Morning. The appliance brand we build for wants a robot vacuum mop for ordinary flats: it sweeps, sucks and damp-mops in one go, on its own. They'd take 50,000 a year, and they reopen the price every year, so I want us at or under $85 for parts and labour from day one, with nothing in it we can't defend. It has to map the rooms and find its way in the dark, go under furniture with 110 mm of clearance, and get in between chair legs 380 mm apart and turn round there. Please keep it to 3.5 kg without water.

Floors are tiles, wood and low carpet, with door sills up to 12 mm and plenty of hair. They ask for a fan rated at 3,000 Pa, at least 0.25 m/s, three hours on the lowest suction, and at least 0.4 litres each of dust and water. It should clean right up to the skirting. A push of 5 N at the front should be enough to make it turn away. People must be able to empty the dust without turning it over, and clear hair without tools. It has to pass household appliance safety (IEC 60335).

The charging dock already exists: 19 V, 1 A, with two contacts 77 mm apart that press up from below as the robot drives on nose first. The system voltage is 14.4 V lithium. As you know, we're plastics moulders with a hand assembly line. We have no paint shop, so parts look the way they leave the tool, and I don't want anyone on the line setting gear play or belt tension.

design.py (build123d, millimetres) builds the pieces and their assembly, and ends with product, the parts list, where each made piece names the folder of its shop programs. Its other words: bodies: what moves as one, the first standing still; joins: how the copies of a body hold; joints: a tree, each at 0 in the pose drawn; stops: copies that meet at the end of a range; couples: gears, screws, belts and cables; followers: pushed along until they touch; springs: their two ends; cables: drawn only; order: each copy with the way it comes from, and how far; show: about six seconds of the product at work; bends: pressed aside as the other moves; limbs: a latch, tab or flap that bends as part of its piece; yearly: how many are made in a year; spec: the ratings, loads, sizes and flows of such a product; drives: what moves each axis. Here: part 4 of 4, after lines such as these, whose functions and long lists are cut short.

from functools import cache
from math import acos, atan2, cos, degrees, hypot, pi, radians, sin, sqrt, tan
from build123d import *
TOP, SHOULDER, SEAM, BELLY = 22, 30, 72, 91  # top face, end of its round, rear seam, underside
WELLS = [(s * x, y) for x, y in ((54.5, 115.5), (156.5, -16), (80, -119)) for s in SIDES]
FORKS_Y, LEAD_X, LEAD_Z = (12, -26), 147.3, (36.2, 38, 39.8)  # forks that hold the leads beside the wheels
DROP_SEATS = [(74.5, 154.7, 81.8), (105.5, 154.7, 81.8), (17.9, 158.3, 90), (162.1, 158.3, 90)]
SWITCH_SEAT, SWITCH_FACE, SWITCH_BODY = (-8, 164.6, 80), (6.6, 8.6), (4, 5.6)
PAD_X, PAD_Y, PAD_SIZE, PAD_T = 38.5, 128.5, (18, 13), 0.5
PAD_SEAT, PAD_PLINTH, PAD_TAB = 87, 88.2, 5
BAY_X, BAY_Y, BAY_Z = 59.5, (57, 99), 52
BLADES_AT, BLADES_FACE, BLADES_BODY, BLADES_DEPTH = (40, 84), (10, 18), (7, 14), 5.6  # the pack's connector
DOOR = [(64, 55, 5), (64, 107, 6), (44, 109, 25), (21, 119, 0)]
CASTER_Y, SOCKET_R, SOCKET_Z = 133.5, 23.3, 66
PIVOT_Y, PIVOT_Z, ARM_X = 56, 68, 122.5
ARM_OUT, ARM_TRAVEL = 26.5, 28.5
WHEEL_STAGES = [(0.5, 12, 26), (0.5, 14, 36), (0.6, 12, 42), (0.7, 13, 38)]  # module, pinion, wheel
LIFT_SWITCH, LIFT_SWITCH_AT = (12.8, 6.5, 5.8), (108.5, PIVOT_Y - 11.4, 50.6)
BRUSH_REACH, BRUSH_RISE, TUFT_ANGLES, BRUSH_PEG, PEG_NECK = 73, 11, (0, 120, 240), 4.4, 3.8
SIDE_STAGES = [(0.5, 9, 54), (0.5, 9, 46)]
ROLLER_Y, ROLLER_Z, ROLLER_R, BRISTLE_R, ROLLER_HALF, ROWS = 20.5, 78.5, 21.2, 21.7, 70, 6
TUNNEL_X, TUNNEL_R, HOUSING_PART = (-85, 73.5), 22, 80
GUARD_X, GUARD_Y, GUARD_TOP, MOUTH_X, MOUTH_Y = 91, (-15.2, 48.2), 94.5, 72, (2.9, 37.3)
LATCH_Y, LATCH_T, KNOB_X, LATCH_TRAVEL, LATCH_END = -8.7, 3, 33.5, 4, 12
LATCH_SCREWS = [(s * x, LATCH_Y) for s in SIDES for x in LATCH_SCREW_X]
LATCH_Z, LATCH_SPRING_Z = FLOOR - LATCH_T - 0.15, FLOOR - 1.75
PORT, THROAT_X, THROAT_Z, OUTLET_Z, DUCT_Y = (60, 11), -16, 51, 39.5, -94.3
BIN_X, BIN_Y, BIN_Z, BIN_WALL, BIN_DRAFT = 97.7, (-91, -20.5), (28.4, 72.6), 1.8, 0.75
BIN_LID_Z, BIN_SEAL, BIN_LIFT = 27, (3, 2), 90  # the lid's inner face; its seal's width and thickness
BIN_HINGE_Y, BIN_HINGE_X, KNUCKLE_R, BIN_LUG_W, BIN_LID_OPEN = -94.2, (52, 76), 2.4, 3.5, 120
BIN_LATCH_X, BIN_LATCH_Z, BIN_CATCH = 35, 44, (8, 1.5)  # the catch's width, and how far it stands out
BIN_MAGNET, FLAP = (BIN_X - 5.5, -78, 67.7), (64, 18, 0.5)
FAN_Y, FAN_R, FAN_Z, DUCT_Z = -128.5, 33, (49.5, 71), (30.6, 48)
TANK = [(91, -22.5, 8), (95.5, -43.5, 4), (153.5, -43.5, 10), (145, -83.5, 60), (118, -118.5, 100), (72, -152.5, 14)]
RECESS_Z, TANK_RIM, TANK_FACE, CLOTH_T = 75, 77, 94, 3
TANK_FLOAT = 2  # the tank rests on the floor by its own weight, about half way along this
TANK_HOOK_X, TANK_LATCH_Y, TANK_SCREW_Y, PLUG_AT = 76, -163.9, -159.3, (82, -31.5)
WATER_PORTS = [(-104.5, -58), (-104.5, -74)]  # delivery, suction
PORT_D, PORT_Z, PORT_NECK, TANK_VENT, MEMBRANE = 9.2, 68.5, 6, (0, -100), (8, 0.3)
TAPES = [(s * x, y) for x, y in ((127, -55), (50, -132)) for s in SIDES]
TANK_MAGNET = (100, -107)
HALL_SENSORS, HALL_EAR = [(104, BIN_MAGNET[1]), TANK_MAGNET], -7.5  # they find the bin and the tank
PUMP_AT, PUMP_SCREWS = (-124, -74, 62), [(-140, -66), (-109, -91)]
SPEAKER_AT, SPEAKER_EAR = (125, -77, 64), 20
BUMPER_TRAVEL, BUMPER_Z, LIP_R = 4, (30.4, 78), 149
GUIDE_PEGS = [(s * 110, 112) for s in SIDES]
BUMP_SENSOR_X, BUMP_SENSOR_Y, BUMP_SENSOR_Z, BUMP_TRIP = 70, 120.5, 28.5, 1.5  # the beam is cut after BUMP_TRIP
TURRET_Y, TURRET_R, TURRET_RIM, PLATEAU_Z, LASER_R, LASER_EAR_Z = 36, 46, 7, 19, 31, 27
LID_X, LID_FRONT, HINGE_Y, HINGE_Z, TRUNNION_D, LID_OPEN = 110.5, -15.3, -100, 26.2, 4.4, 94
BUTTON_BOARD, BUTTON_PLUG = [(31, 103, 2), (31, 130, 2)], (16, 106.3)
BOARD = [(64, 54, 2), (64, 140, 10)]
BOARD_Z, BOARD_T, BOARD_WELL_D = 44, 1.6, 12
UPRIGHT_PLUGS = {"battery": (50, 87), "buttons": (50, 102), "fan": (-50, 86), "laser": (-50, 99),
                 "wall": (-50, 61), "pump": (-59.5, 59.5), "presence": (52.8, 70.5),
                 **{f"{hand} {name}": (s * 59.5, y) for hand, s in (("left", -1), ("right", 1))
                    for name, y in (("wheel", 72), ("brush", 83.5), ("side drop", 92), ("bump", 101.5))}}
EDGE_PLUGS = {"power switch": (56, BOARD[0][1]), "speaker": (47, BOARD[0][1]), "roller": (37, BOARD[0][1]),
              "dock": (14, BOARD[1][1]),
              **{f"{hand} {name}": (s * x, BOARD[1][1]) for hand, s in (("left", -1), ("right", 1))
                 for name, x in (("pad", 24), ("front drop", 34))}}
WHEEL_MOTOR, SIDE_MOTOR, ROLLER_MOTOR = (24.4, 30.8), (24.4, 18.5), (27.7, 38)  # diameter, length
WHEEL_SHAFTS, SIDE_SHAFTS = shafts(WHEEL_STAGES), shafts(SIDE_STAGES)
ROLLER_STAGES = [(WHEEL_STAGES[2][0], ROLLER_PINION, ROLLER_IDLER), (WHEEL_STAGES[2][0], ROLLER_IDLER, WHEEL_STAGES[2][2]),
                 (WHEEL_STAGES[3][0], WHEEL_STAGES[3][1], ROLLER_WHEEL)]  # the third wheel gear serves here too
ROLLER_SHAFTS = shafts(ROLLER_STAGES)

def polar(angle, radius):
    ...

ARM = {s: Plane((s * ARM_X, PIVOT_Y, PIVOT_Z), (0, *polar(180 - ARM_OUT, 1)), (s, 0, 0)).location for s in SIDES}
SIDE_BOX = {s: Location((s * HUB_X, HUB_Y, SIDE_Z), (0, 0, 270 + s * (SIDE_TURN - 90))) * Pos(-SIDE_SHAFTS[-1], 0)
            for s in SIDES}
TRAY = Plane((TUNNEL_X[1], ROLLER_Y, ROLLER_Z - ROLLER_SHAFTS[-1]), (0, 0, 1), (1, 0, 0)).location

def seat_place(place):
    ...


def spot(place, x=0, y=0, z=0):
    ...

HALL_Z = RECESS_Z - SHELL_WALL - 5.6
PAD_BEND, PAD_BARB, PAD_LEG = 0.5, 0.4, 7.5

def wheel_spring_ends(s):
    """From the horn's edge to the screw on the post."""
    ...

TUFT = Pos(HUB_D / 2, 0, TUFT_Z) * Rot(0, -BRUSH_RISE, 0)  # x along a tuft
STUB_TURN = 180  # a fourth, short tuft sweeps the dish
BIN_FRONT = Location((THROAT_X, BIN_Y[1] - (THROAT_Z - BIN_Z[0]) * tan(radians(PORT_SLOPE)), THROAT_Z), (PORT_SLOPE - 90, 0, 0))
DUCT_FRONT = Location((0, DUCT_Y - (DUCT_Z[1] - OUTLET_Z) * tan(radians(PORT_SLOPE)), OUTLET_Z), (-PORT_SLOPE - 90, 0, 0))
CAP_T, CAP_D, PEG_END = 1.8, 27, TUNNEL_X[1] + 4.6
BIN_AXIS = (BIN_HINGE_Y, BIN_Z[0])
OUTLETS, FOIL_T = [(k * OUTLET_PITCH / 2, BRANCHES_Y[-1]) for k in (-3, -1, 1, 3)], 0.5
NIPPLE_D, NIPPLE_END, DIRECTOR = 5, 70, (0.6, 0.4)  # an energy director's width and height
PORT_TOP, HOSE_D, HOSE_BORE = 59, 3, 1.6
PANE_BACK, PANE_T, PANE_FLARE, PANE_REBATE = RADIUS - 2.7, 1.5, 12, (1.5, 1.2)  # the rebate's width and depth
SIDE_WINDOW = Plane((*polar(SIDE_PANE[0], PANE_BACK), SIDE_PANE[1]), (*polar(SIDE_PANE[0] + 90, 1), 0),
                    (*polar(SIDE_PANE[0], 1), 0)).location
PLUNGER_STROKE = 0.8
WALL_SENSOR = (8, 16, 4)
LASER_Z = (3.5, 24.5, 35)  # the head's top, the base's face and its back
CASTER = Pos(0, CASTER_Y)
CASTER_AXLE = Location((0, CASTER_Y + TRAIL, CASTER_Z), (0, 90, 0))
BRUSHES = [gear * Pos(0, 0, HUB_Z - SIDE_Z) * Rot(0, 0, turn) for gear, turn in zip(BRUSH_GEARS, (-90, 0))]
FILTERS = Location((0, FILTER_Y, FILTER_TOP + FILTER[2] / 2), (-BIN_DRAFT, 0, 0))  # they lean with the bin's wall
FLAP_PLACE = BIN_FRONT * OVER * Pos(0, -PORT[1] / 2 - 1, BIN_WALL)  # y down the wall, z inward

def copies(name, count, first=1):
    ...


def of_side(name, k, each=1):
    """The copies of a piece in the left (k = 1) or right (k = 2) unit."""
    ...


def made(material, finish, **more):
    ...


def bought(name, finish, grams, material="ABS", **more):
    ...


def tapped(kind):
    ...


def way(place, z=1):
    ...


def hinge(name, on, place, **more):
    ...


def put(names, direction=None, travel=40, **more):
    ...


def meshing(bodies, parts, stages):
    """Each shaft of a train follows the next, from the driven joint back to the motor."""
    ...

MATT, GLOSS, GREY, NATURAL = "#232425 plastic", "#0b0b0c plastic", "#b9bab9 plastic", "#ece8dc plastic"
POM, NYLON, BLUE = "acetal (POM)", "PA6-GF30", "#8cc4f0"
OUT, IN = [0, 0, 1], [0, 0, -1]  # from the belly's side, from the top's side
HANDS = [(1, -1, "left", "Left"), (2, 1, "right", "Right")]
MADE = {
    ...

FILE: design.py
    "Top shell": made("PC-ABS", GLOSS), "Top lid": made("PC-ABS", GLOSS), "Turret cover": made("PC-ABS", GLOSS),
    "Hinge keeper": made(POM, MATT),
    "Keypad": made("silicone", "#55575a rubber"), "Main board": made("FR4", "green"), "Button board": made("FR4", "green"),
}
STANDARD = {
    "TAPPING 2.2x6.5": ["Door screw", "Gearcase screw", "Gear cover screw", "Latch screw", "Tank latch screw", "Strip screw",
                        "Bumper spring screw", "Board screw", "Button board screw", "Bump sensor screw", "Hinge screw",
                        "Hall sensor screw"],
    "TAPPING 2.9x9.5": ["Pivot cap screw", "Spring screw", "Housing screw", "Pump screw", "Speaker screw",
                        "Shell screw", "Striker screw", "Fan screw", "Side nose screw"],
    "TAPPING 2.9x19": ["Laser screw", "Side case screw"],
    "ISO7045 M3x5": ["Wheel motor screw"], "ISO7045 M2x4": ["Side motor screw"], "ISO7045 M2.5x5": ["Roller motor screw"],
    "ISO7089 M2.5": ["Latch washer"], "ISO7089 M3": ["Spring washer"], "NYLON M4": ["Caster washer"],
    "DIN6799 3.2": ["Caster clip"],
    "ISO2338 2x14": ["Gear pin", "Side gear pin"], "ISO2338 2x16": ["Roller gear pin"],
    "ISO2338 3x28": ["Caster pin"],
    "BEARING 685": ["Axle bearing inner", "Axle bearing outer"], "BEARING 688": ["Drive bearing inner", "Drive bearing outer"],
    "BEARING 684": ["Idle bearing inner", "Idle bearing outer"], "MAGNET 6x3": ["Lid magnet", "Bin magnet", "Tank magnet"],
}
# The motors' maker presses the pinions on, with the shaft's tail on an anvil, so that the force spares the bearings.
WHEEL_UNIT = "brushed DC motor RK-370 14.4 V 4 W with Hall encoder, suppression capacitor and pinion m0.5 z12"
SIDE_UNIT = "brushed DC motor RF-310 14.4 V 1 W with suppression capacitor and pinion m0.5 z9"
ROLLER_UNIT = "brushed DC motor RS-385 14.4 V 9 W with suppression capacitor and pinion m0.6 z12"
FAN_UNIT = "brushless fan motor 14.4 V 30 W 3000 Pa with impeller, driver and tacho encoder"
PUMP_UNIT = "peristaltic pump with gear motor 5 V 0.5 W and nipples for 3 x 1.6 hose"
LASER_UNIT = "360 degree laser scanner 5 V 1.5 W with motor and angle encoder"
LIFT_UNIT = "microswitch D2F 30 V 0.1 A"
TAPE_UNIT, FRONT_TAPE_UNIT = "hook-and-loop tape 30 x 18", "hook-and-loop tape 146 x 12"
FILTER_UNIT = "pleated HEPA filter 96 x 42 x 10 with foam frame"
UNITS = {
    "Wheel motor": bought(WHEEL_UNIT, "zinc steel", 38, "steel", threads=tapped("wheel")),
    "Wheel rotor": bought(WHEEL_UNIT, "steel", 17, "steel"),
    "Side motor": bought(SIDE_UNIT, "zinc steel", 19, "steel", threads=tapped("side")),
    "Side rotor": bought(SIDE_UNIT, "steel", 8, "steel"),
    "Roller motor": bought(ROLLER_UNIT, "zinc steel", 50, "steel", threads=tapped("roller")),
    "Roller rotor": bought(ROLLER_UNIT, "steel", 24, "steel"),
    "Wheel pinion": bought(WHEEL_UNIT, "brass", 1, "brass"),
    "Side pinion": bought(SIDE_UNIT, "brass", 0.5, "brass"),
    "Roller pinion": bought(ROLLER_UNIT, "brass", 1.3, "brass"),
    "Fan": bought(FAN_UNIT, MATT, 115), "Impeller": bought(FAN_UNIT, NATURAL, 30),
    "Fan grommet": bought("rubber grommet 6 x 11 x 5, groove 8 x 2", "black rubber", 0.3, "rubber"),
    "Pump": bought(PUMP_UNIT, NATURAL, 28), "Pump rotor": bought(PUMP_UNIT, NATURAL, 3),
    "Laser base": bought(LASER_UNIT, MATT, 100), "Laser head": bought(LASER_UNIT, GLOSS, 70),
    "Battery": bought("lithium-ion battery pack 14.4 V 4.5 Ah with protection board and thermistor", "#2f66c0 plastic", 370),
    "Battery connector": bought("five-way blade connector 30 V 7 A, snap-in", MATT, 2.5, "PA6"),
    "Hall sensor": bought("Hall switch 3.3 V, potted, with screw ear", MATT, 0.6),
    "Idler bush": bought("sintered bronze bush 2 x 5 x 3, oiled", "bronze", 0.3, "sintered bronze"),
    "Drop sensor": bought("infrared drop sensor 3.3 V, snap-in", "#2c2e30 plastic", 2, "PC"),
    "Power switch": bought("slide switch 24 V 5 A, snap-in", "white plastic", 1.5),
    "Lift switch": bought(LIFT_UNIT, MATT, 0.9), "Lift plunger": bought(LIFT_UNIT, "white plastic", 0.1),
    "Bump sensor": bought("slotted light barrier 3.3 V", MATT, 1),
    "Dock receiver": bought("infrared receiver module 3.3 V", MATT, 2),
    "Wall sensor": bought("infrared distance sensor 3.3 V", MATT, 2),
    "Speaker": bought("speaker 32 mm 8 ohm 1 W", "zinc steel", 14, "steel"),
    "HEPA filter": bought(FILTER_UNIT, "white paper", 10, "paper"), "Filter seal": bought(FILTER_UNIT, "black foam", 0.3, "foam"),
    "Mesh filter": bought("coarse mesh filter 96 x 42", "#55575a plastic", 4),
    "Vent membrane": bought("self-adhesive vent 8, a membrane on polyester backing", "white plastic", 0.02, "PET"),
    "Roller pin": bought("half-length grooved pin ISO 8745 4 x 14", "steel", 1.4, "steel"),
    "Bin hinge pin": bought("centre grooved pin ISO 8742 2 x 24", "stainless steel", 0.6, "stainless steel 304"),
    "Long tuft": bought("nylon bristle tuft 60", "#a3a3a1 plastic", 0.4, "PA6", flexible=True),
    "Short tuft": bought("nylon bristle tuft 14", MATT, 0.1, "PA6", flexible=True),
    "Bristle strip": bought("tufted nylon brush strip 140", "#111112 plastic", 3.5, "PA6"),
    "Hook tape": bought(TAPE_UNIT, "white fabric", 0.2, "fabric"), "Loop tape": bought(TAPE_UNIT, "white fabric", 0.2, "fabric"),
    "Front hook tape": bought(FRONT_TAPE_UNIT, "white fabric", 0.6, "fabric"),
    "Front loop tape": bought(FRONT_TAPE_UNIT, "white fabric", 0.6, "fabric"),
    "Quilting thread": bought("polyester sewing thread", "#b4dbf8 fabric", 0.3, "fabric"),
}

bodies = {"frame": ["Chassis-1"]}
joints, couples, followers, stops, springs, joins, drives = [], [], [], [], [], [], []
wheel_units, side_units, brush_units = [], [], []
for k, s, hand, Hand in HANDS:
    arm, box, out, back = ARM[s], SIDE_BOX[s], [s, 0, 0], [-s, 0, 0]
    case, cap, side_case, side_lid = (f"{Hand} {name}-1" for name in ("gearcase", "pivot cap", "side case", "side lid"))
    inner, outer, pins = of_side("Axle bearing inner", k, 2), of_side("Axle bearing outer", k, 2), of_side("Gear pin", k, 3)
    tufts = of_side("Long tuft", k, 3) + of_side("Short tuft", k)
    inserts = [*tufts, f"Side brush core-{k}"]
    train = [f"{hand} {name}" for name in ("wheel rotor", "first gear", "second gear", "third gear", "wheel")]
    gears = [f"{name}-{k}" for name in ("Wheel pinion", "First gear", "Second gear", "Third gear", "Axle gear")]
    side_train = [f"{hand} {name}" for name in ("side rotor", "side gear", "side brush")]
    side_gears = [f"{name}-{k}" for name in ("Side pinion", "Side gear", "Side output gear")]

    bodies[f"{hand} arm"] = [case, f"Gearcase cover-{k}", f"Wheel motor-{k}", *pins, *outer, *of_side("Gearcase screw", k, 4),
                             *of_side("Wheel motor screw", k, 2)]
    bodies |= {body: [gear] for body, gear in zip(train + side_train, gears + side_gears)}
    bodies[train[0]].append(f"Wheel rotor-{k}")
    bodies[train[-1]] += [f"Axle-{k}", f"Wheel-{k}", f"Tyre-{k}", *inner]
    bodies[side_train[0]].append(f"Side rotor-{k}")
    bodies[side_train[-1]] += [f"Side brush hub-{k}", *inserts]
    bodies |= {f"{hand} latch": [f"Guard latch-{k}"], f"{hand} plunger": [f"Lift plunger-{k}"]}

    joints += [{**hinge(f"{hand} arm", "frame", arm), "axis": [1, 0, 0], "range": [0, ARM_TRAVEL]},
               *[hinge(body, f"{hand} arm", arm * Pos(x, 0)) for body, x in zip(train, WHEEL_SHAFTS)],
               *[hinge(body, "frame", box * Pos(x, 0)) for body, x in zip(side_train, SIDE_SHAFTS)],
               {"name": f"{hand} latch", "type": "slide", "on": "frame", "moves": f"{hand} latch",
                "at": [s * KNOB_X, LATCH_Y, LATCH_Z],
                "axis": back, "range": [0, LATCH_TRAVEL]},
               {"name": f"{hand} plunger", "type": "slide", "on": "frame", "moves": f"{hand} plunger", "axis": [0, 1, 0],
                "at": [s * LIFT_SWITCH_AT[0], LIFT_SWITCH_AT[1] + 2, LIFT_SWITCH_AT[2] - 3], "range": [0, PLUNGER_STROKE]}]
    followers.append({"joint": f"{hand} plunger", "between": [f"Lift plunger-{k}", case], "toward": 1})
    stops.append({"joint": f"{hand} plunger", "at": PLUNGER_STROKE, "between": [f"Lift plunger-{k}", f"Lift switch-{k}"]})
    couples += meshing(train, gears, WHEEL_STAGES) + meshing(side_train, side_gears, SIDE_STAGES)
    stops += [{"joint": f"{hand} arm", "at": at, "between": [case, end]} for at, end in ((0, cap), (ARM_TRAVEL, "Top shell-1"))]
    stops += [{"joint": f"{hand} latch", "at": at, "between": [f"Guard latch-{k}", "Roller guard-1"]} for at in (0, LATCH_TRAVEL)]
    springs.append({"copy": f"Wheel spring-{k}", "from": [f"{hand} arm", wheel_spring_ends(s)[0]],
                    "to": ["frame", wheel_spring_ends(s)[1]]})
    drives += [{"joint": train[-1], "by": [f"Wheel motor-{k}", f"Wheel rotor-{k}"], "rated": 0.15, "peak": 0.6, "speed": 520},
               {"joint": side_train[-1], "by": [f"Side motor-{k}", f"Side rotor-{k}"], "rated": 0.025,
                "peak": 0.08, "speed": 960}]
    joins += [*[[name, case, "press"] for name in pins + outer], [gears[0], f"Wheel rotor-{k}", "press"],
              *[[name, f"Axle-{k}", "press"] for name in (gears[-1], f"Wheel-{k}", *inner)], [f"Tyre-{k}", f"Wheel-{k}", "press"],
              [f"Lift switch-{k}", cap, "press"], [side_gears[0], f"Side rotor-{k}", "press"],
              [f"Side gear pin-{k}", side_case, "press"],
              [f"Side brush hub-{k}", side_gears[-1], "snap"], *[[f"Side brush hub-{k}", name, "overmould"] for name in inserts],
              [f"Charging pad-{k}", "Chassis-1", "snap"], [f"Guard wire-{k}", "Roller guard-1", "glue"],
              [f"Water socket-{k}", "Tank lid-1", "press"], [f"Lid magnet-{k}", "Top lid-1", "glue"],
              [f"Bin hinge pin-{k}", "Bin lid-1", "press"]]

    wheel_units += [
        {"group": f"{hand} drive wheel", "steps": [put(f"Wheel-{k}"), put(f"Tyre-{k}", out, 25)]},
        # the axle's free end stands on an anvil at each pressing, and the punch bears on the rings that go tight
        {"group": f"{hand} axle", "steps": [put(f"Axle-{k}"), put([inner[0], outer[0]], out, 30)]},
        {"group": f"{hand} wheel module", "steps": [
            put(case), put(f"@{hand} axle", back, 45), put([inner[1], outer[1]], out, 20), put(pins, out, 20),
            put([f"Wheel motor-{k}", f"Wheel rotor-{k}", gears[0]], back, 45), put(of_side("Wheel motor screw", k, 2), out, 25),
            *[put(gears[n], out, 20) for n in (1, 3, 2, 4)], put(f"@{hand} drive wheel", back, 25),
            put(f"Gearcase cover-{k}", out, 15), put(of_side("Gearcase screw", k, 4), out, 15), put(cap, back, 40)]},
        put(f"@{hand} wheel module", IN, 100), put(of_side("Pivot cap screw", k, 3), IN, 50),
        put([f"Lift switch-{k}", f"Lift plunger-{k}"], IN, 30),
        put(f"Wheel spring-{k}", IN, 25), put(f"Spring washer-{k}", IN, 20), put(f"Spring screw-{k}", IN, 25)]
    side_units += [
        {"group": f"{hand} side motor", "steps": [
            put(side_lid), put([f"Side motor-{k}", f"Side rotor-{k}", side_gears[0]], IN, 20),
            put(of_side("Side motor screw", k, 2), OUT, 15)]},
        {"group": f"{hand} side drive", "steps": [
            put(side_case), put(f"Side gear pin-{k}", IN, 20), put(side_gears[2], IN, 30), put(side_gears[1], IN, 20),
            put(f"@{hand} side motor", IN, 15)]},
        put(f"@{hand} side drive", IN, 70), put([*of_side("Side case screw", k, 2), f"Side nose screw-{k}"], IN, 60)]
    brush_units += [{"group": f"{hand} brush", "steps": [
        put(f"Side brush hub-{k}"), put(inserts[-1], IN, 10),
        *[put(name, way(BRUSHES[k - 1] * Rot(0, 0, turn) * TUFT * Rot(0, 90, 0)), 15)
          for name, turn in zip(tufts, (*TUFT_ANGLES, STUB_TURN))]]},
        put(f"@{hand} brush", OUT, 20)]

ROLLER_TRAIN = ["roller rotor", "idler", "roller third gear", "roller"]
ROLLER_GEARS = ["Roller pinion-1", "Idler gear-1", "Third gear-3", "Roller gear-1"]
ROWS_FITTED = copies("Roller blade", 3) + copies("Bristle strip", 3)
RIGHT, LEFT, FRONT = [1, 0, 0], [-1, 0, 0], [0, 1, 0]
BIN_LATCH_BEND, FLAP_OPEN = 5.5, 70
limbs = [
    {"name": "bin latch", "of": "Bin lid-1", "at": [BIN_LATCH_X, BIN_Y[1] + 0.9, BIN_LID_Z + 0.5], "axis": LEFT,
     "box": [[BIN_LATCH_X - 9, BIN_Y[1], BIN_LID_Z + 0.5], [BIN_LATCH_X + 9, BIN_Y[1] + 6, BIN_LATCH_Z + 9]],
     "range": [0, BIN_LATCH_BEND]},
    {"name": "flap", "of": "Bin flap-1", "at": spot(FLAP_PLACE, z=FLAP[2]), "axis": RIGHT, "range": [0, FLAP_OPEN],
     "box": [[-FLAP[0], 0, -1], [FLAP[0], FLAP[1], 1]]},
    {"name": "tank latch", "of": "Tank latch-1", "at": [0, TANK_LATCH_Y - 0.6, BELLY - 1.5], "axis": RIGHT, "range": [0, 5],
     "box": [[-20, -5, -25], [20, 0.1, -0.5]]},
]
bodies |= {body: [gear] for body, gear in zip(ROLLER_TRAIN, ROLLER_GEARS)}
bodies["roller rotor"].append("Roller rotor-1")
bodies["idler"].append("Idler bush-1")
HOOK_TAPES, LOOP_TAPES = ([*copies(f"{kind.title()} tape", len(TAPES)), f"Front {kind} tape-1"] for kind in ("hook", "loop"))
bodies["roller"] += ["Roller core-1", *ROWS_FITTED, "Roller drive cap-1", "Roller idle cap-1",
                     "Roller pin-1", "Drive bearing inner-1",
                     "Idle bearing inner-1"]
bodies |= {
    "caster": ["Caster cup-1", "Caster stem-1", "Caster washer-1", "Caster clip-1", "Caster pin-1"],
    "caster wheel": ["Caster wheel-1"],
    "laser": ["Laser head-1"], "fan": ["Impeller-1"], "pump": ["Pump rotor-1"], "lid": ["Top lid-1", *copies("Lid magnet", 2)],
    "bin": ["Dust bin-1", "Bin flap-1", "Bin magnet-1", "Port gasket-1", "HEPA filter-1", "Filter seal-1", "Mesh filter-1"],
    "bin lid": ["Bin lid-1", "Bin seal-1", *copies("Bin hinge pin", 2)],
    "tank": ["Water tank-1", "Tank lid-1", "Vent membrane-1", "Tank magnet-1", "Outlet foil-1", "Tank latch-1",
             "Tank latch screw-1", "Fill plug-1", *HOOK_TAPES, *LOOP_TAPES, "Mop cloth-1", "Cloth binding-1",
             "Quilting thread-1", *copies("Water socket", 2)],
    "bumper": ["Bumper-1", "Bumper strip-1", *copies("Strip screw", 8), "Rub strip-1", "Front window-1", "Side window-1",
               "Dock receiver-1", "Wall sensor-1"],
}
joints += [
    *[hinge(body, "frame", TRAY * Pos(x, 0)) for body, x in zip(ROLLER_TRAIN, ROLLER_SHAFTS)],
    hinge("caster", "frame", CASTER * Pos(0, 0, SOCKET_Z)), hinge("caster wheel", "caster", CASTER_AXLE),
    hinge("laser", "frame", Pos(0, TURRET_Y, LASER_Z[1])), hinge("fan", "frame", Pos(0, FAN_Y, FAN_Z[1] - 5)),
    hinge("pump", "frame", Location(PUMP_AT, (-90, 0, 0))),
    hinge("lid", "frame", Location((0, HINGE_Y, HINGE_Z), (0, -90, 0)), range=[0, LID_OPEN], lifted=True,
          holds_by=["Lid magnet-1", "Striker screw-1"]),
    {"name": "bin", "type": "slide", "on": "frame", "moves": "bin", "at": [0, sum(BIN_Y) / 2, BIN_Z[1]],
     "axis": IN, "range": [0, BIN_LIFT],
     "after": {"lid": LID_OPEN}, "comes_out": True, "lifted": True, "holds_by": ["Port gasket-2", "Dust bin-1"]},
    hinge("bin lid", "bin", Location((0, *BIN_AXIS), (0, -90, 0)), range=[0, BIN_LID_OPEN], lifted=True,
          after={"lid": LID_OPEN, "bin": BIN_LIFT, "bin latch": BIN_LATCH_BEND}, holds_by=["Bin lid-1", "Dust bin-1"]),
    {"name": "tank", "type": "slide", "on": "frame", "moves": "tank", "at": [0, TANK_VENT[1], RECESS_Z], "axis": OUT,
     "range": [0, TANK_FLOAT], "holds_by": "load"},  # the floor lifts it
    {"name": "bumper", "type": "slide", "on": "frame", "moves": "bumper", "at": [0, GUIDE_PEGS[0][1], BUMPER_Z[0]],
     "axis": [0, -1, 0],
     "range": [0, BUMPER_TRAVEL]},
]
couples += meshing(ROLLER_TRAIN, ROLLER_GEARS, ROLLER_STAGES)
stops += [{"joint": "bumper", "at": at, "between": ["Bumper-1", "Top shell-1"]} for at in (0, BUMPER_TRAVEL)]
stops += [{"joint": "lid", "at": 0, "between": ["Lid magnet-1", "Striker screw-1"]},
          {"joint": "lid", "at": LID_OPEN, "between": ["Top lid-1", "Chassis-1"]},
          {"joint": "bin", "at": 0, "between": ["Dust bin-1", "Chassis-1"]},
          {"joint": "bin lid", "at": BIN_LID_OPEN, "between": ["Bin lid-1", "Dust bin-1"]},
          *[{"joint": "tank", "at": at, "between": ["Tank lid-1", "Chassis-1"]} for at in (0, TANK_FLOAT)]]
springs.append({"copy": "Latch spring-1", "from": ["left latch", [-LATCH_END, LATCH_Y, LATCH_SPRING_Z]],
                "to": ["right latch", [LATCH_END, LATCH_Y, LATCH_SPRING_Z]]})
drives += [
    {"joint": "roller", "by": ["Roller motor-1", "Roller rotor-1"], "rated": 0.04, "peak": 0.2, "speed": 7800},
    {"joint": "laser", "by": ["Laser base-1", "Laser head-1"], "rated": 0.004, "peak": 0.01, "speed": 1800},
    {"joint": "fan", "by": ["Fan-1", "Impeller-1"], "rated": 0.01, "peak": 0.02, "speed": 108000},
    {"joint": "pump", "by": ["Pump-1", "Pump rotor-1"], "rated": 0.02, "peak": 0.05, "speed": 360},
]
joins += [
    *[[name, "Chassis-1", "snap"] for name in (*copies("Drop sensor", 4), "Power switch-1", "Battery connector-1")],
    ["Label-1", "Battery door-1", "glue"], ["Battery pad-1", "Battery door-1", "glue"],
    ["Caster stem-1", "Caster cup-1", "press"], ["Caster pin-1", "Caster cup-1", "snap"],
    ["Caster clip-1", "Caster stem-1", "snap"],
    *[[name, "Roller housing-1", "press"] for name in (*copies("Roller gear pin", 2), "Drive bearing outer-1")],
    ["Idler bush-1", "Idler gear-1", "press"],
    ["Roller pinion-1", "Roller rotor-1", "press"], ["Roller gear-1", "Drive bearing inner-1", "press"],
    ["Roller drive cap-1", "Roller core-1", "glue"], ["Roller idle cap-1", "Roller core-1", "glue"],
    ["Roller pin-1", "Roller idle cap-1", "press"], ["Roller pin-1", "Idle bearing inner-1", "press"],
    ["Idle bearing outer-1", "Bearing block-1", "press"],
    *[[name, "Roller guard-1", "glue"] for name in copies("Scraper lip", 3)],
    *[[name, "Dust bin-1", "glue"] for name in ("Port gasket-1", "Bin flap-1", "Bin magnet-1")],
    ["Bin seal-1", "Bin lid-1", "glue"], ["Port gasket-2", "Fan duct-1", "glue"], ["Fan gasket-1", "Fan-1", "glue"],
    *[[name, "Fan-1", "snap"] for name in copies("Fan grommet", 3)], ["Tank magnet-1", "Tank lid-1", "glue"],
    ["Tank lid-1", "Water tank-1", "weld"], ["Vent membrane-1", "Tank lid-1", "glue"], ["Fill plug-1", "Water tank-1", "snap"],
    *[[name, "Water tank-1", "glue"] for name in (*HOOK_TAPES, "Outlet foil-1")],
    *[[name, "Mop cloth-1", "sew"] for name in (*LOOP_TAPES, "Cloth binding-1", "Quilting thread-1")],
    *[[name, "Bumper-1", "glue"] for name in ("Front window-1", "Side window-1", "Rub strip-1")],
    ["Dock receiver-1", "Front window-1", "glue"], ["Wall sensor-1", "Side window-1", "glue"],
]

order = [
    put("Chassis-1"), put([*copies("Charging pad", 2), *copies("Drop sensor", 4), "Power switch-1"], OUT, 25),
    put("Battery connector-1", OUT, 55), put(copies("Water socket", 2), OUT, 35), put(copies("Striker screw", 2), IN, 20),
    put(copies("Hall sensor", 2), IN, 50), put(copies("Hall sensor screw", 2), IN, 50),
    {"group": "caster", "steps": [put("Caster cup-1"), put("Caster stem-1", OUT, 45), put("Caster washer-1", IN, 15),
                                  {"group": "caster roller", "steps": [put("Caster wheel-1"), put("Caster pin-1", RIGHT, 30)]},
                                  put("@caster roller", OUT, 25)]},
    put("@caster", OUT, 45), put("Caster clip-1", LEFT, 12),
    {"group": "roller", "steps": [
        put("Roller core-1"), put(ROWS_FITTED, RIGHT, 145), put("Roller drive cap-1", RIGHT, 15),
        put("Roller idle cap-1", LEFT, 15),
        put("Roller pin-1", LEFT, 20),
        {"group": "bearing block", "steps": [put("Bearing block-1"),
                                             put(["Idle bearing inner-1", "Idle bearing outer-1"], LEFT, 10)]},
        put("@bearing block", LEFT, 12)]},
    {"group": "guard", "steps": [
        put("Roller guard-1"), put(copies("Scraper lip", 3), path=[[0, 0.8, 0], [0, 0, -20]]),
        put(copies("Guard wire", 2), OUT, 12),
        {"group": "latches", "steps": [put("Guard latch-1"), put("Latch spring-1", RIGHT, 10), put("Guard latch-2", RIGHT, 15)]},
        put("@latches", IN, 20), put(copies("Latch washer", len(LATCH_SCREWS)), IN, 10),
        put(copies("Latch screw", len(LATCH_SCREWS)), IN, 15)]},
    {"group": "roller unit", "steps": [
        put("Roller housing-1"), put(["Drive bearing inner-1", "Drive bearing outer-1"], RIGHT, 25),
        put(copies("Roller gear pin", 2), RIGHT, 20),
        put(["Roller motor-1", "Roller rotor-1", ROLLER_GEARS[0]], path=[[-17, 0, 0], [0, 0, -30]]),
        put(copies("Roller motor screw", 2), RIGHT, 25),
        {"group": "idler", "steps": [put("Idler gear-1"), put("Idler bush-1", LEFT, 8)]},
        *[put(name, RIGHT, 25) for name in (*reversed(ROLLER_GEARS[2:]), "@idler")], put("Roller gear cover-1", RIGHT, 15),
        put(copies("Gear cover screw", 4), RIGHT, 15)]},
    put("@roller unit", IN, 70), put(copies("Housing screw", 4), IN, 60),
    *wheel_units, *side_units,
    put(["Pump-1", "Pump rotor-1"], IN, 45), put("Speaker-1", IN, 45),
    put(copies("Pump screw", 2) + copies("Speaker screw", 2), IN, 45),
    {"group": "fan", "steps": [put(["Fan-1", "Impeller-1"]), put(copies("Fan grommet", 3), IN, 10)]},
    put("@fan", IN, 45), put("Fan gasket-1", IN, 25),
    {"group": "duct", "steps": [put("Fan duct-1"), put("Port gasket-2", way(DUCT_FRONT), 10)]}, put("@duct", IN, 25),
    put(copies("Fan screw", 3), IN, 35),
    put("Bumper spring-1", IN, 25), put(copies("Bumper spring screw", 2), IN, 25),
    put("Main board-1", IN, 25), put(copies("Board screw", 4), IN, 25),
    {"group": "dust bin", "steps": [
        put("Dust bin-1"), put("Bin magnet-1", IN, 50), put("Bin flap-1", path=[[0, -5, 0], [0, 0, -40]]),
        put("Port gasket-1", way(BIN_FRONT), 10),
        put(["HEPA filter-1", "Filter seal-1"], way(FILTERS, -1), 50), put("Mesh filter-1", way(FILTERS, -1), 50),
        {"group": "bin lid", "steps": [put("Bin lid-1"), put("Bin seal-1", OUT, 30)]}, put("@bin lid", IN, 30),
        put("Bin hinge pin-1", LEFT, 40), put("Bin hinge pin-2", RIGHT, 40)]},
    put("@dust bin", IN, 55),
    {"group": "bumper", "steps": [
        put("Bumper-1"), put("Front window-1", FRONT, 15), put("Side window-1", way(SIDE_WINDOW), 15),
        put("Rub strip-1", FRONT, 120),
        put("Dock receiver-1", [0, -1, 0], 20), put("Wall sensor-1", RIGHT, 20)]},
    put("@bumper", IN, 55),
    {"group": "lid", "steps": [put("Top lid-1"), put(copies("Lid magnet", 2), OUT, 10)]},
    {"group": "top", "steps": [
        put("Top shell-1"), put("@lid", OUT, 60, turn={"at": [0, HINGE_Y, HINGE_Z], "axis": LEFT, "angle": 25}),
        put(copies("Hinge keeper", 2), OUT, 50), put(copies("Hinge screw", 2), OUT, 55),
        put("Turret cover-1", IN, 20), put(["Laser base-1", "Laser head-1"], OUT, 75), put(copies("Laser screw", 4), OUT, 65),
        put("Keypad-1", OUT, 20), put("Button board-1", OUT, 20), put(copies("Button board screw", 2), OUT, 20),
        put(copies("Bump sensor", 2), OUT, 20), put(copies("Bump sensor screw", 2), OUT, 20)]},
    put("@top", IN, 55), put(copies("Shell screw", len(WELLS)), OUT, 75),
    put("Bumper strip-1", OUT, 25), put(copies("Strip screw", 8), OUT, 25), put("Battery-1", OUT, 50),
    {"group": "door", "steps": [put("Battery door-1"), put("Label-1", OUT, 5), put("Battery pad-1", IN, 5)]},
    put("@door", turn={"at": [0, DOOR[0][1], BELLY], "axis": RIGHT, "angle": 25}, path=[[0, *polar(25, 6)], [0, 0, 30]]),
    put(copies("Door screw", 2), OUT, 15), *brush_units,
    put("@roller", path=[[TUNNEL_X[1] - PEG_END - 0.2, 0, 0], [0, 0, 40]]),
    # the guard hooks under the belly at its front and swings shut, its latches giving way
    put("@guard", turn={"at": [0, GUARD_Y[1], BELLY], "axis": LEFT, "angle": 28}, path=[[0, -1.1, 0.8], [0, 0, 30]]),
    {"group": "cloth", "steps": [put("Mop cloth-1"), put("Cloth binding-1", OUT, 5),
                                 put("Quilting thread-1", in_place="threaded"),
                                 put(LOOP_TAPES, IN, 5)]},
    {"group": "tank", "steps": [
        put("Tank lid-1"), put("Vent membrane-1", OUT, 5), put("Tank magnet-1", IN, 12), put("Water tank-1", OUT, 25),
        put("Fill plug-1", OUT, 10), put("Tank latch-1", OUT, 30),
        put("Tank latch screw-1", OUT, 15), put([*HOOK_TAPES, "Outlet foil-1"], OUT, 5), put("@cloth", OUT, 10)]},
    put("@tank", turn={"at": [0, TANK[0][1], TANK_RIM], "axis": LEFT, "angle": 8.8}, path=[[0, -3, 0.5], [0, 0, 50]]),
]


def cable(d, finish, *corners, aside=0.0, to="frame"):
    """Straight runs between corners, joined by bends; it runs beside that line, and its far end lies on the body named."""
    points = [Vector(c) for c in corners]
    runs = [(b - a).normalized() for a, b in zip(points, points[1:])]
    beside = (Vector(0, 1, 0) if abs(runs[0].Z) > 0.9 else Vector(1, 0, 0)) * aside
    through = [(points[0] + beside, runs[0])]
    for p, a, b in zip(points[1:], runs, runs[1:]):
        reach = (3.2 * d + abs(aside)) * tan(radians(a.get_angle(b)) / 2)
        through.append((p - a * reach + beside, a))
        beside = beside.rotate(Axis((0, 0, 0), a.cross(b)), a.get_angle(b))
        through.append((p + b * reach + beside, b))
    through.append((points[-1] + beside, runs[-1]))
    owners = ["frame"] * (len(through) - 1) + [to]
    return {"d": d, "finish": finish,
            "through": [[body, [round(v, 2) for v in p], [round(v, 3) for v in run]] for body, (p, run) in zip(owners, through)]}


def pair(d, *corners, to="frame"):
    """Out and back, side by side."""
    return [cable(d, finish, *corners, aside=pole * (d / 2 + 0.05), to=to) for pole, finish in POLES]


def upright(plug, z, along=0):
    """A lead rises from its plug to the height z."""
    x, y = UPRIGHT_PLUGS[plug]
    return (x, y + along, BOARD_Z - BOARD_T - 4), (x, y + along, z)


def level(plug, reach, along=0):
    """A lead leaves its plug at the board's edge."""
    x, y = EDGE_PLUGS[plug]
    return [(x + along, y + (run if y > BOARD[0][1] else -run), BOARD_Z - BOARD_T - 2.4) for run in (-2, reach)]


def upon(x, y, z, rise):
    """A lead comes straight down on a terminal."""
    return (x, y, z - rise), (x, y, z)


def past_wheel(s, layer, end):
    """A lead passes ahead of a wheel, over its spring, and lies in the two forks beside it."""
    z = LEAD_Z[layer]
    return (s * 90, 38.5, z - 3.3), (s * 122, 38.5, z - 3.3), (s * LEAD_X, 30, z), (s * LEAD_X, end, z)


# Rails, all on the main board:
#   14.4 V (16.8 full), 5 A: the pack, through a 6.3 A fuse and the transistor that the power switch turns on
#   5 V, 2 A: an AP63205 from 14.4 V or the dock, each through a diode;  3.3 V, 0.5 A: an AMS1117 from 5 V
#   19 V, 1 A: the dock, through the two pads; a MAX1873 charges the pack from it with 0.8 A, with or without the controller
# Each lead is named by its plug:
#   wheel: motor on a DRV8870 bridge (0.66 A limit), with its Hall encoder and the lift switch on the controller's inputs
#   roller (3 A), brush (0.3 A), pump (0.1 A, 5 V): each on an AO3400A, the first two with a shunt that feels a jam
#   fan (2.1 A): its own driver, on 14.4 V with a PWM and a tacho line;  laser (0.3 A): 5 V, PWM and a serial line
#   front drop, side drop, wall: analogue inputs;  bump, dock, buttons: digital inputs;  speaker: a PAM8302
#   presence: the Hall switches of the bin and the tank, on digital inputs; without the bin the fan and the brushes stay off
#   The leads of laser, buttons and bump sensors lie in loops: they are plugged in with the top shell held 120 above the chassis.
#   There is no brake or stop button: a key, a hanging wheel or the power switch stops all drives.
POLES, HOSE = [(1, "red rubber"), (-1, "black rubber")], "#dfe3e4 rubber"
BIN_SENSOR = HALL_SENSORS[0]
WALL_LEAD = spot(SIDE_WINDOW, 0, -5, -WALL_SENSOR[2])


def terminal(place, size, pole):
    return spot(place, 0, pole * (size[0] / 2 - 3), -size[1] - 2)


cables = [
    *pair(1.2, *level("power switch", 11), *past_wheel(1, 2, -37), (158, -37, 46),
          *upon(*spot(seat_place(SWITCH_SEAT), z=-7), 20)),
    *pair(1.2, *level("speaker", 15), *past_wheel(1, 0, -52), *upon(SPEAKER_AT[0], SPEAKER_AT[1] + 10, 60, 18)),
    *pair(1.6, *upright("fan", 29), *past_wheel(-1, 2, -60), (-122, -107, 50), (-58, -104, 52),
          (-58, FAN_Y - 4, 60), (-FAN_R, FAN_Y - 4, 60)),
    *pair(1, *upright("pump", 31), *past_wheel(-1, 0, -52), *upon(PUMP_AT[0], PUMP_AT[1] - 20, PUMP_AT[2] - 8.5, 17)),
    *pair(1, *upright("presence", 31), *past_wheel(1, 1, -58), *upon(BIN_SENSOR[0], BIN_SENSOR[1] + 2, HALL_Z - 1.5, 14)),
    *pair(1, *upon(BIN_SENSOR[0], BIN_SENSOR[1] - 2, HALL_Z - 1.5, 9)[::-1], *upon(*TANK_MAGNET, HALL_Z - 1.5, 9)),
    *pair(1.4, *upright("laser", 26.3), (34, 99, 26.3), (34, 85, 26.3), (-40, 85, 26.3), (-40, TURRET_Y + 12, 30)),
    *pair(1.4, *upright("buttons", 29.5),
          *[(x, y, 29.5) for x, y in ((38, 102), (38, 80), (-34, 80), (-34, 92), (BUTTON_PLUG[0], 92))],
          (BUTTON_PLUG[0], BUTTON_PLUG[1] - 2, 29.5)),
    *pair(1, *upright("wall", 27), (-134, 50, 33), (-144, 42, WALL_LEAD[2]), (-148, *WALL_LEAD[1:]), WALL_LEAD, to="bumper"),
    *pair(1, *level("dock", 2.5), (18, 149, 46), (17, 157, 46), (9, PANE_BACK - 5, 46), to="bumper"),
    *[cable(HOSE_D, HOSE, *upon(PUMP_AT[0], y, PUMP_AT[2] - 13, 11)[::-1], (x, y, 38), (x, y, NIPPLE_END - 2), to="tank")
      for x, y in WATER_PORTS],
]
for pole, finish in POLES:
    pack = (BLADES_AT[1] + 3.5 * pole, BAY_Z - BLADES_DEPTH + 1.2)
    cables.append(cable(2, finish, *upright("battery", 27, 4 * pole), (70, pack[0], 27), (70, *pack),
                        (BLADES_AT[0] + BLADES_BODY[0] / 2, *pack)))
    tab = terminal(TRAY, ROLLER_MOTOR, pole)
    cables.append(cable(1.5, finish, *level("roller", 7 - pole, -pole), (22 - 2 * pole, 47 + pole, 40),
                        (22 - 2 * pole, *tab[1:]), tab))
for (k, s, hand, _), (_, pad_finish) in zip(HANDS, POLES[::-1]):
    lift_y = LIFT_SWITCH_AT[1]
    cables += [
        *pair(1.6, *upright(f"{hand} wheel", 29, -2), (s * 76, 62, 29), (s * 76, PIVOT_Y, 59),
              (s * 89, PIVOT_Y, 59), to=f"{hand} arm"),
        *pair(1, *upright(f"{hand} wheel", 32, 4), (s * 94, 56, 32), (s * 94, lift_y, 47.5), (s * 102, lift_y, 47.5)),
        *[cable(1.2, finish, *upright(f"{hand} brush", 31, s * pole), *upon(*terminal(SIDE_BOX[s], SIDE_MOTOR, pole), 14))
          for pole, finish in POLES],
        *pair(1, *upright(f"{hand} side drop", 28), (s * 126, 68, 30), *upon(*spot(seat_place(DROP_SEATS[4 - k]), z=-9), 30)),
        *pair(1, *upright(f"{hand} bump", 26.2), (s * 134, 70, 26.2), (s * 138, 81, 26.2), (s * 86, 94, 26.6),
              (s * BUMP_SENSOR_X, 98, 34.3), (s * BUMP_SENSOR_X, BUMP_SENSOR_Y - 5.5, 34.3)),
        *pair(1, *level(f"{hand} front drop", 5), (s * 35, 145, 52), *upon(*spot(seat_place(DROP_SEATS[2 - k]), z=-9), 8)),
        cable(1.6, pad_finish, *level(f"{hand} pad", 5.5), (s * 25, 145.5, 54),
              *upon(s * (PAD_X - PAD_SIZE[0] / 2), PAD_Y, PAD_PLINTH - PAD_LEG, 19))]

product = {
    "name": "IBonne robot vacuum and mop",
    "yearly": 50000,
    "pieces": {**{name: {"folder": name.lower().replace(" ", "_"), **piece} for name, piece in MADE.items()},
               **{name: {"bought": size} for size, names in STANDARD.items() for name in names}, **UNITS},
    "bodies": bodies, "joins": joins, "joints": joints, "stops": stops, "couples": couples, "followers": followers,
    "limbs": limbs,
    "springs": springs, "bends": [["Bumper spring-1", "Bumper-1"]], "drives": drives, "cables": cables, "order": order,
    "show": [
        {"move": {"left arm": ARM_TRAVEL, "right arm": ARM_TRAVEL, "caster": 180}, "seconds": 0.8},
        {"move": {"left wheel": -270, "right wheel": 270, "left side brush": -480, "right side brush": 480, "roller": 720,
                  "caster wheel": -720, "laser": 720, "fan": 1440, "pump": 360}, "seconds": 3, "steady": True},
        {"move": {"bumper": BUMPER_TRAVEL}, "seconds": 0.3},
        {"move": {"bumper": 0, "left wheel": -180, "right wheel": 360, "caster": 90,
                  "left side brush": -720, "right side brush": 720,
                  "roller": 1080, "laser": 1080, "fan": 2160}, "seconds": 1.2},
        {"move": {"left arm": 0, "right arm": 0, "caster": 0}, "seconds": 0.7},
    ],
    "spec": {"grams": 3000, "volts": 14.4, "watts": 21, "run_hours": 3, "flows": [
        {"of": "air", "bar": 0.03, "in": [THROAT_X, ROLLER_Y - 15, THROAT_Z], "out": [22, FAN_Y - 30, FAN_Z[0] + 9],
         "open": {"flap": FLAP_OPEN}},
        {"of": "water", "bar": 0.1, "in": [*WATER_PORTS[0], NIPPLE_END + 1],
         "out": [*OUTLETS[-1], TANK_FACE + FOIL_T / 2]}]},
}
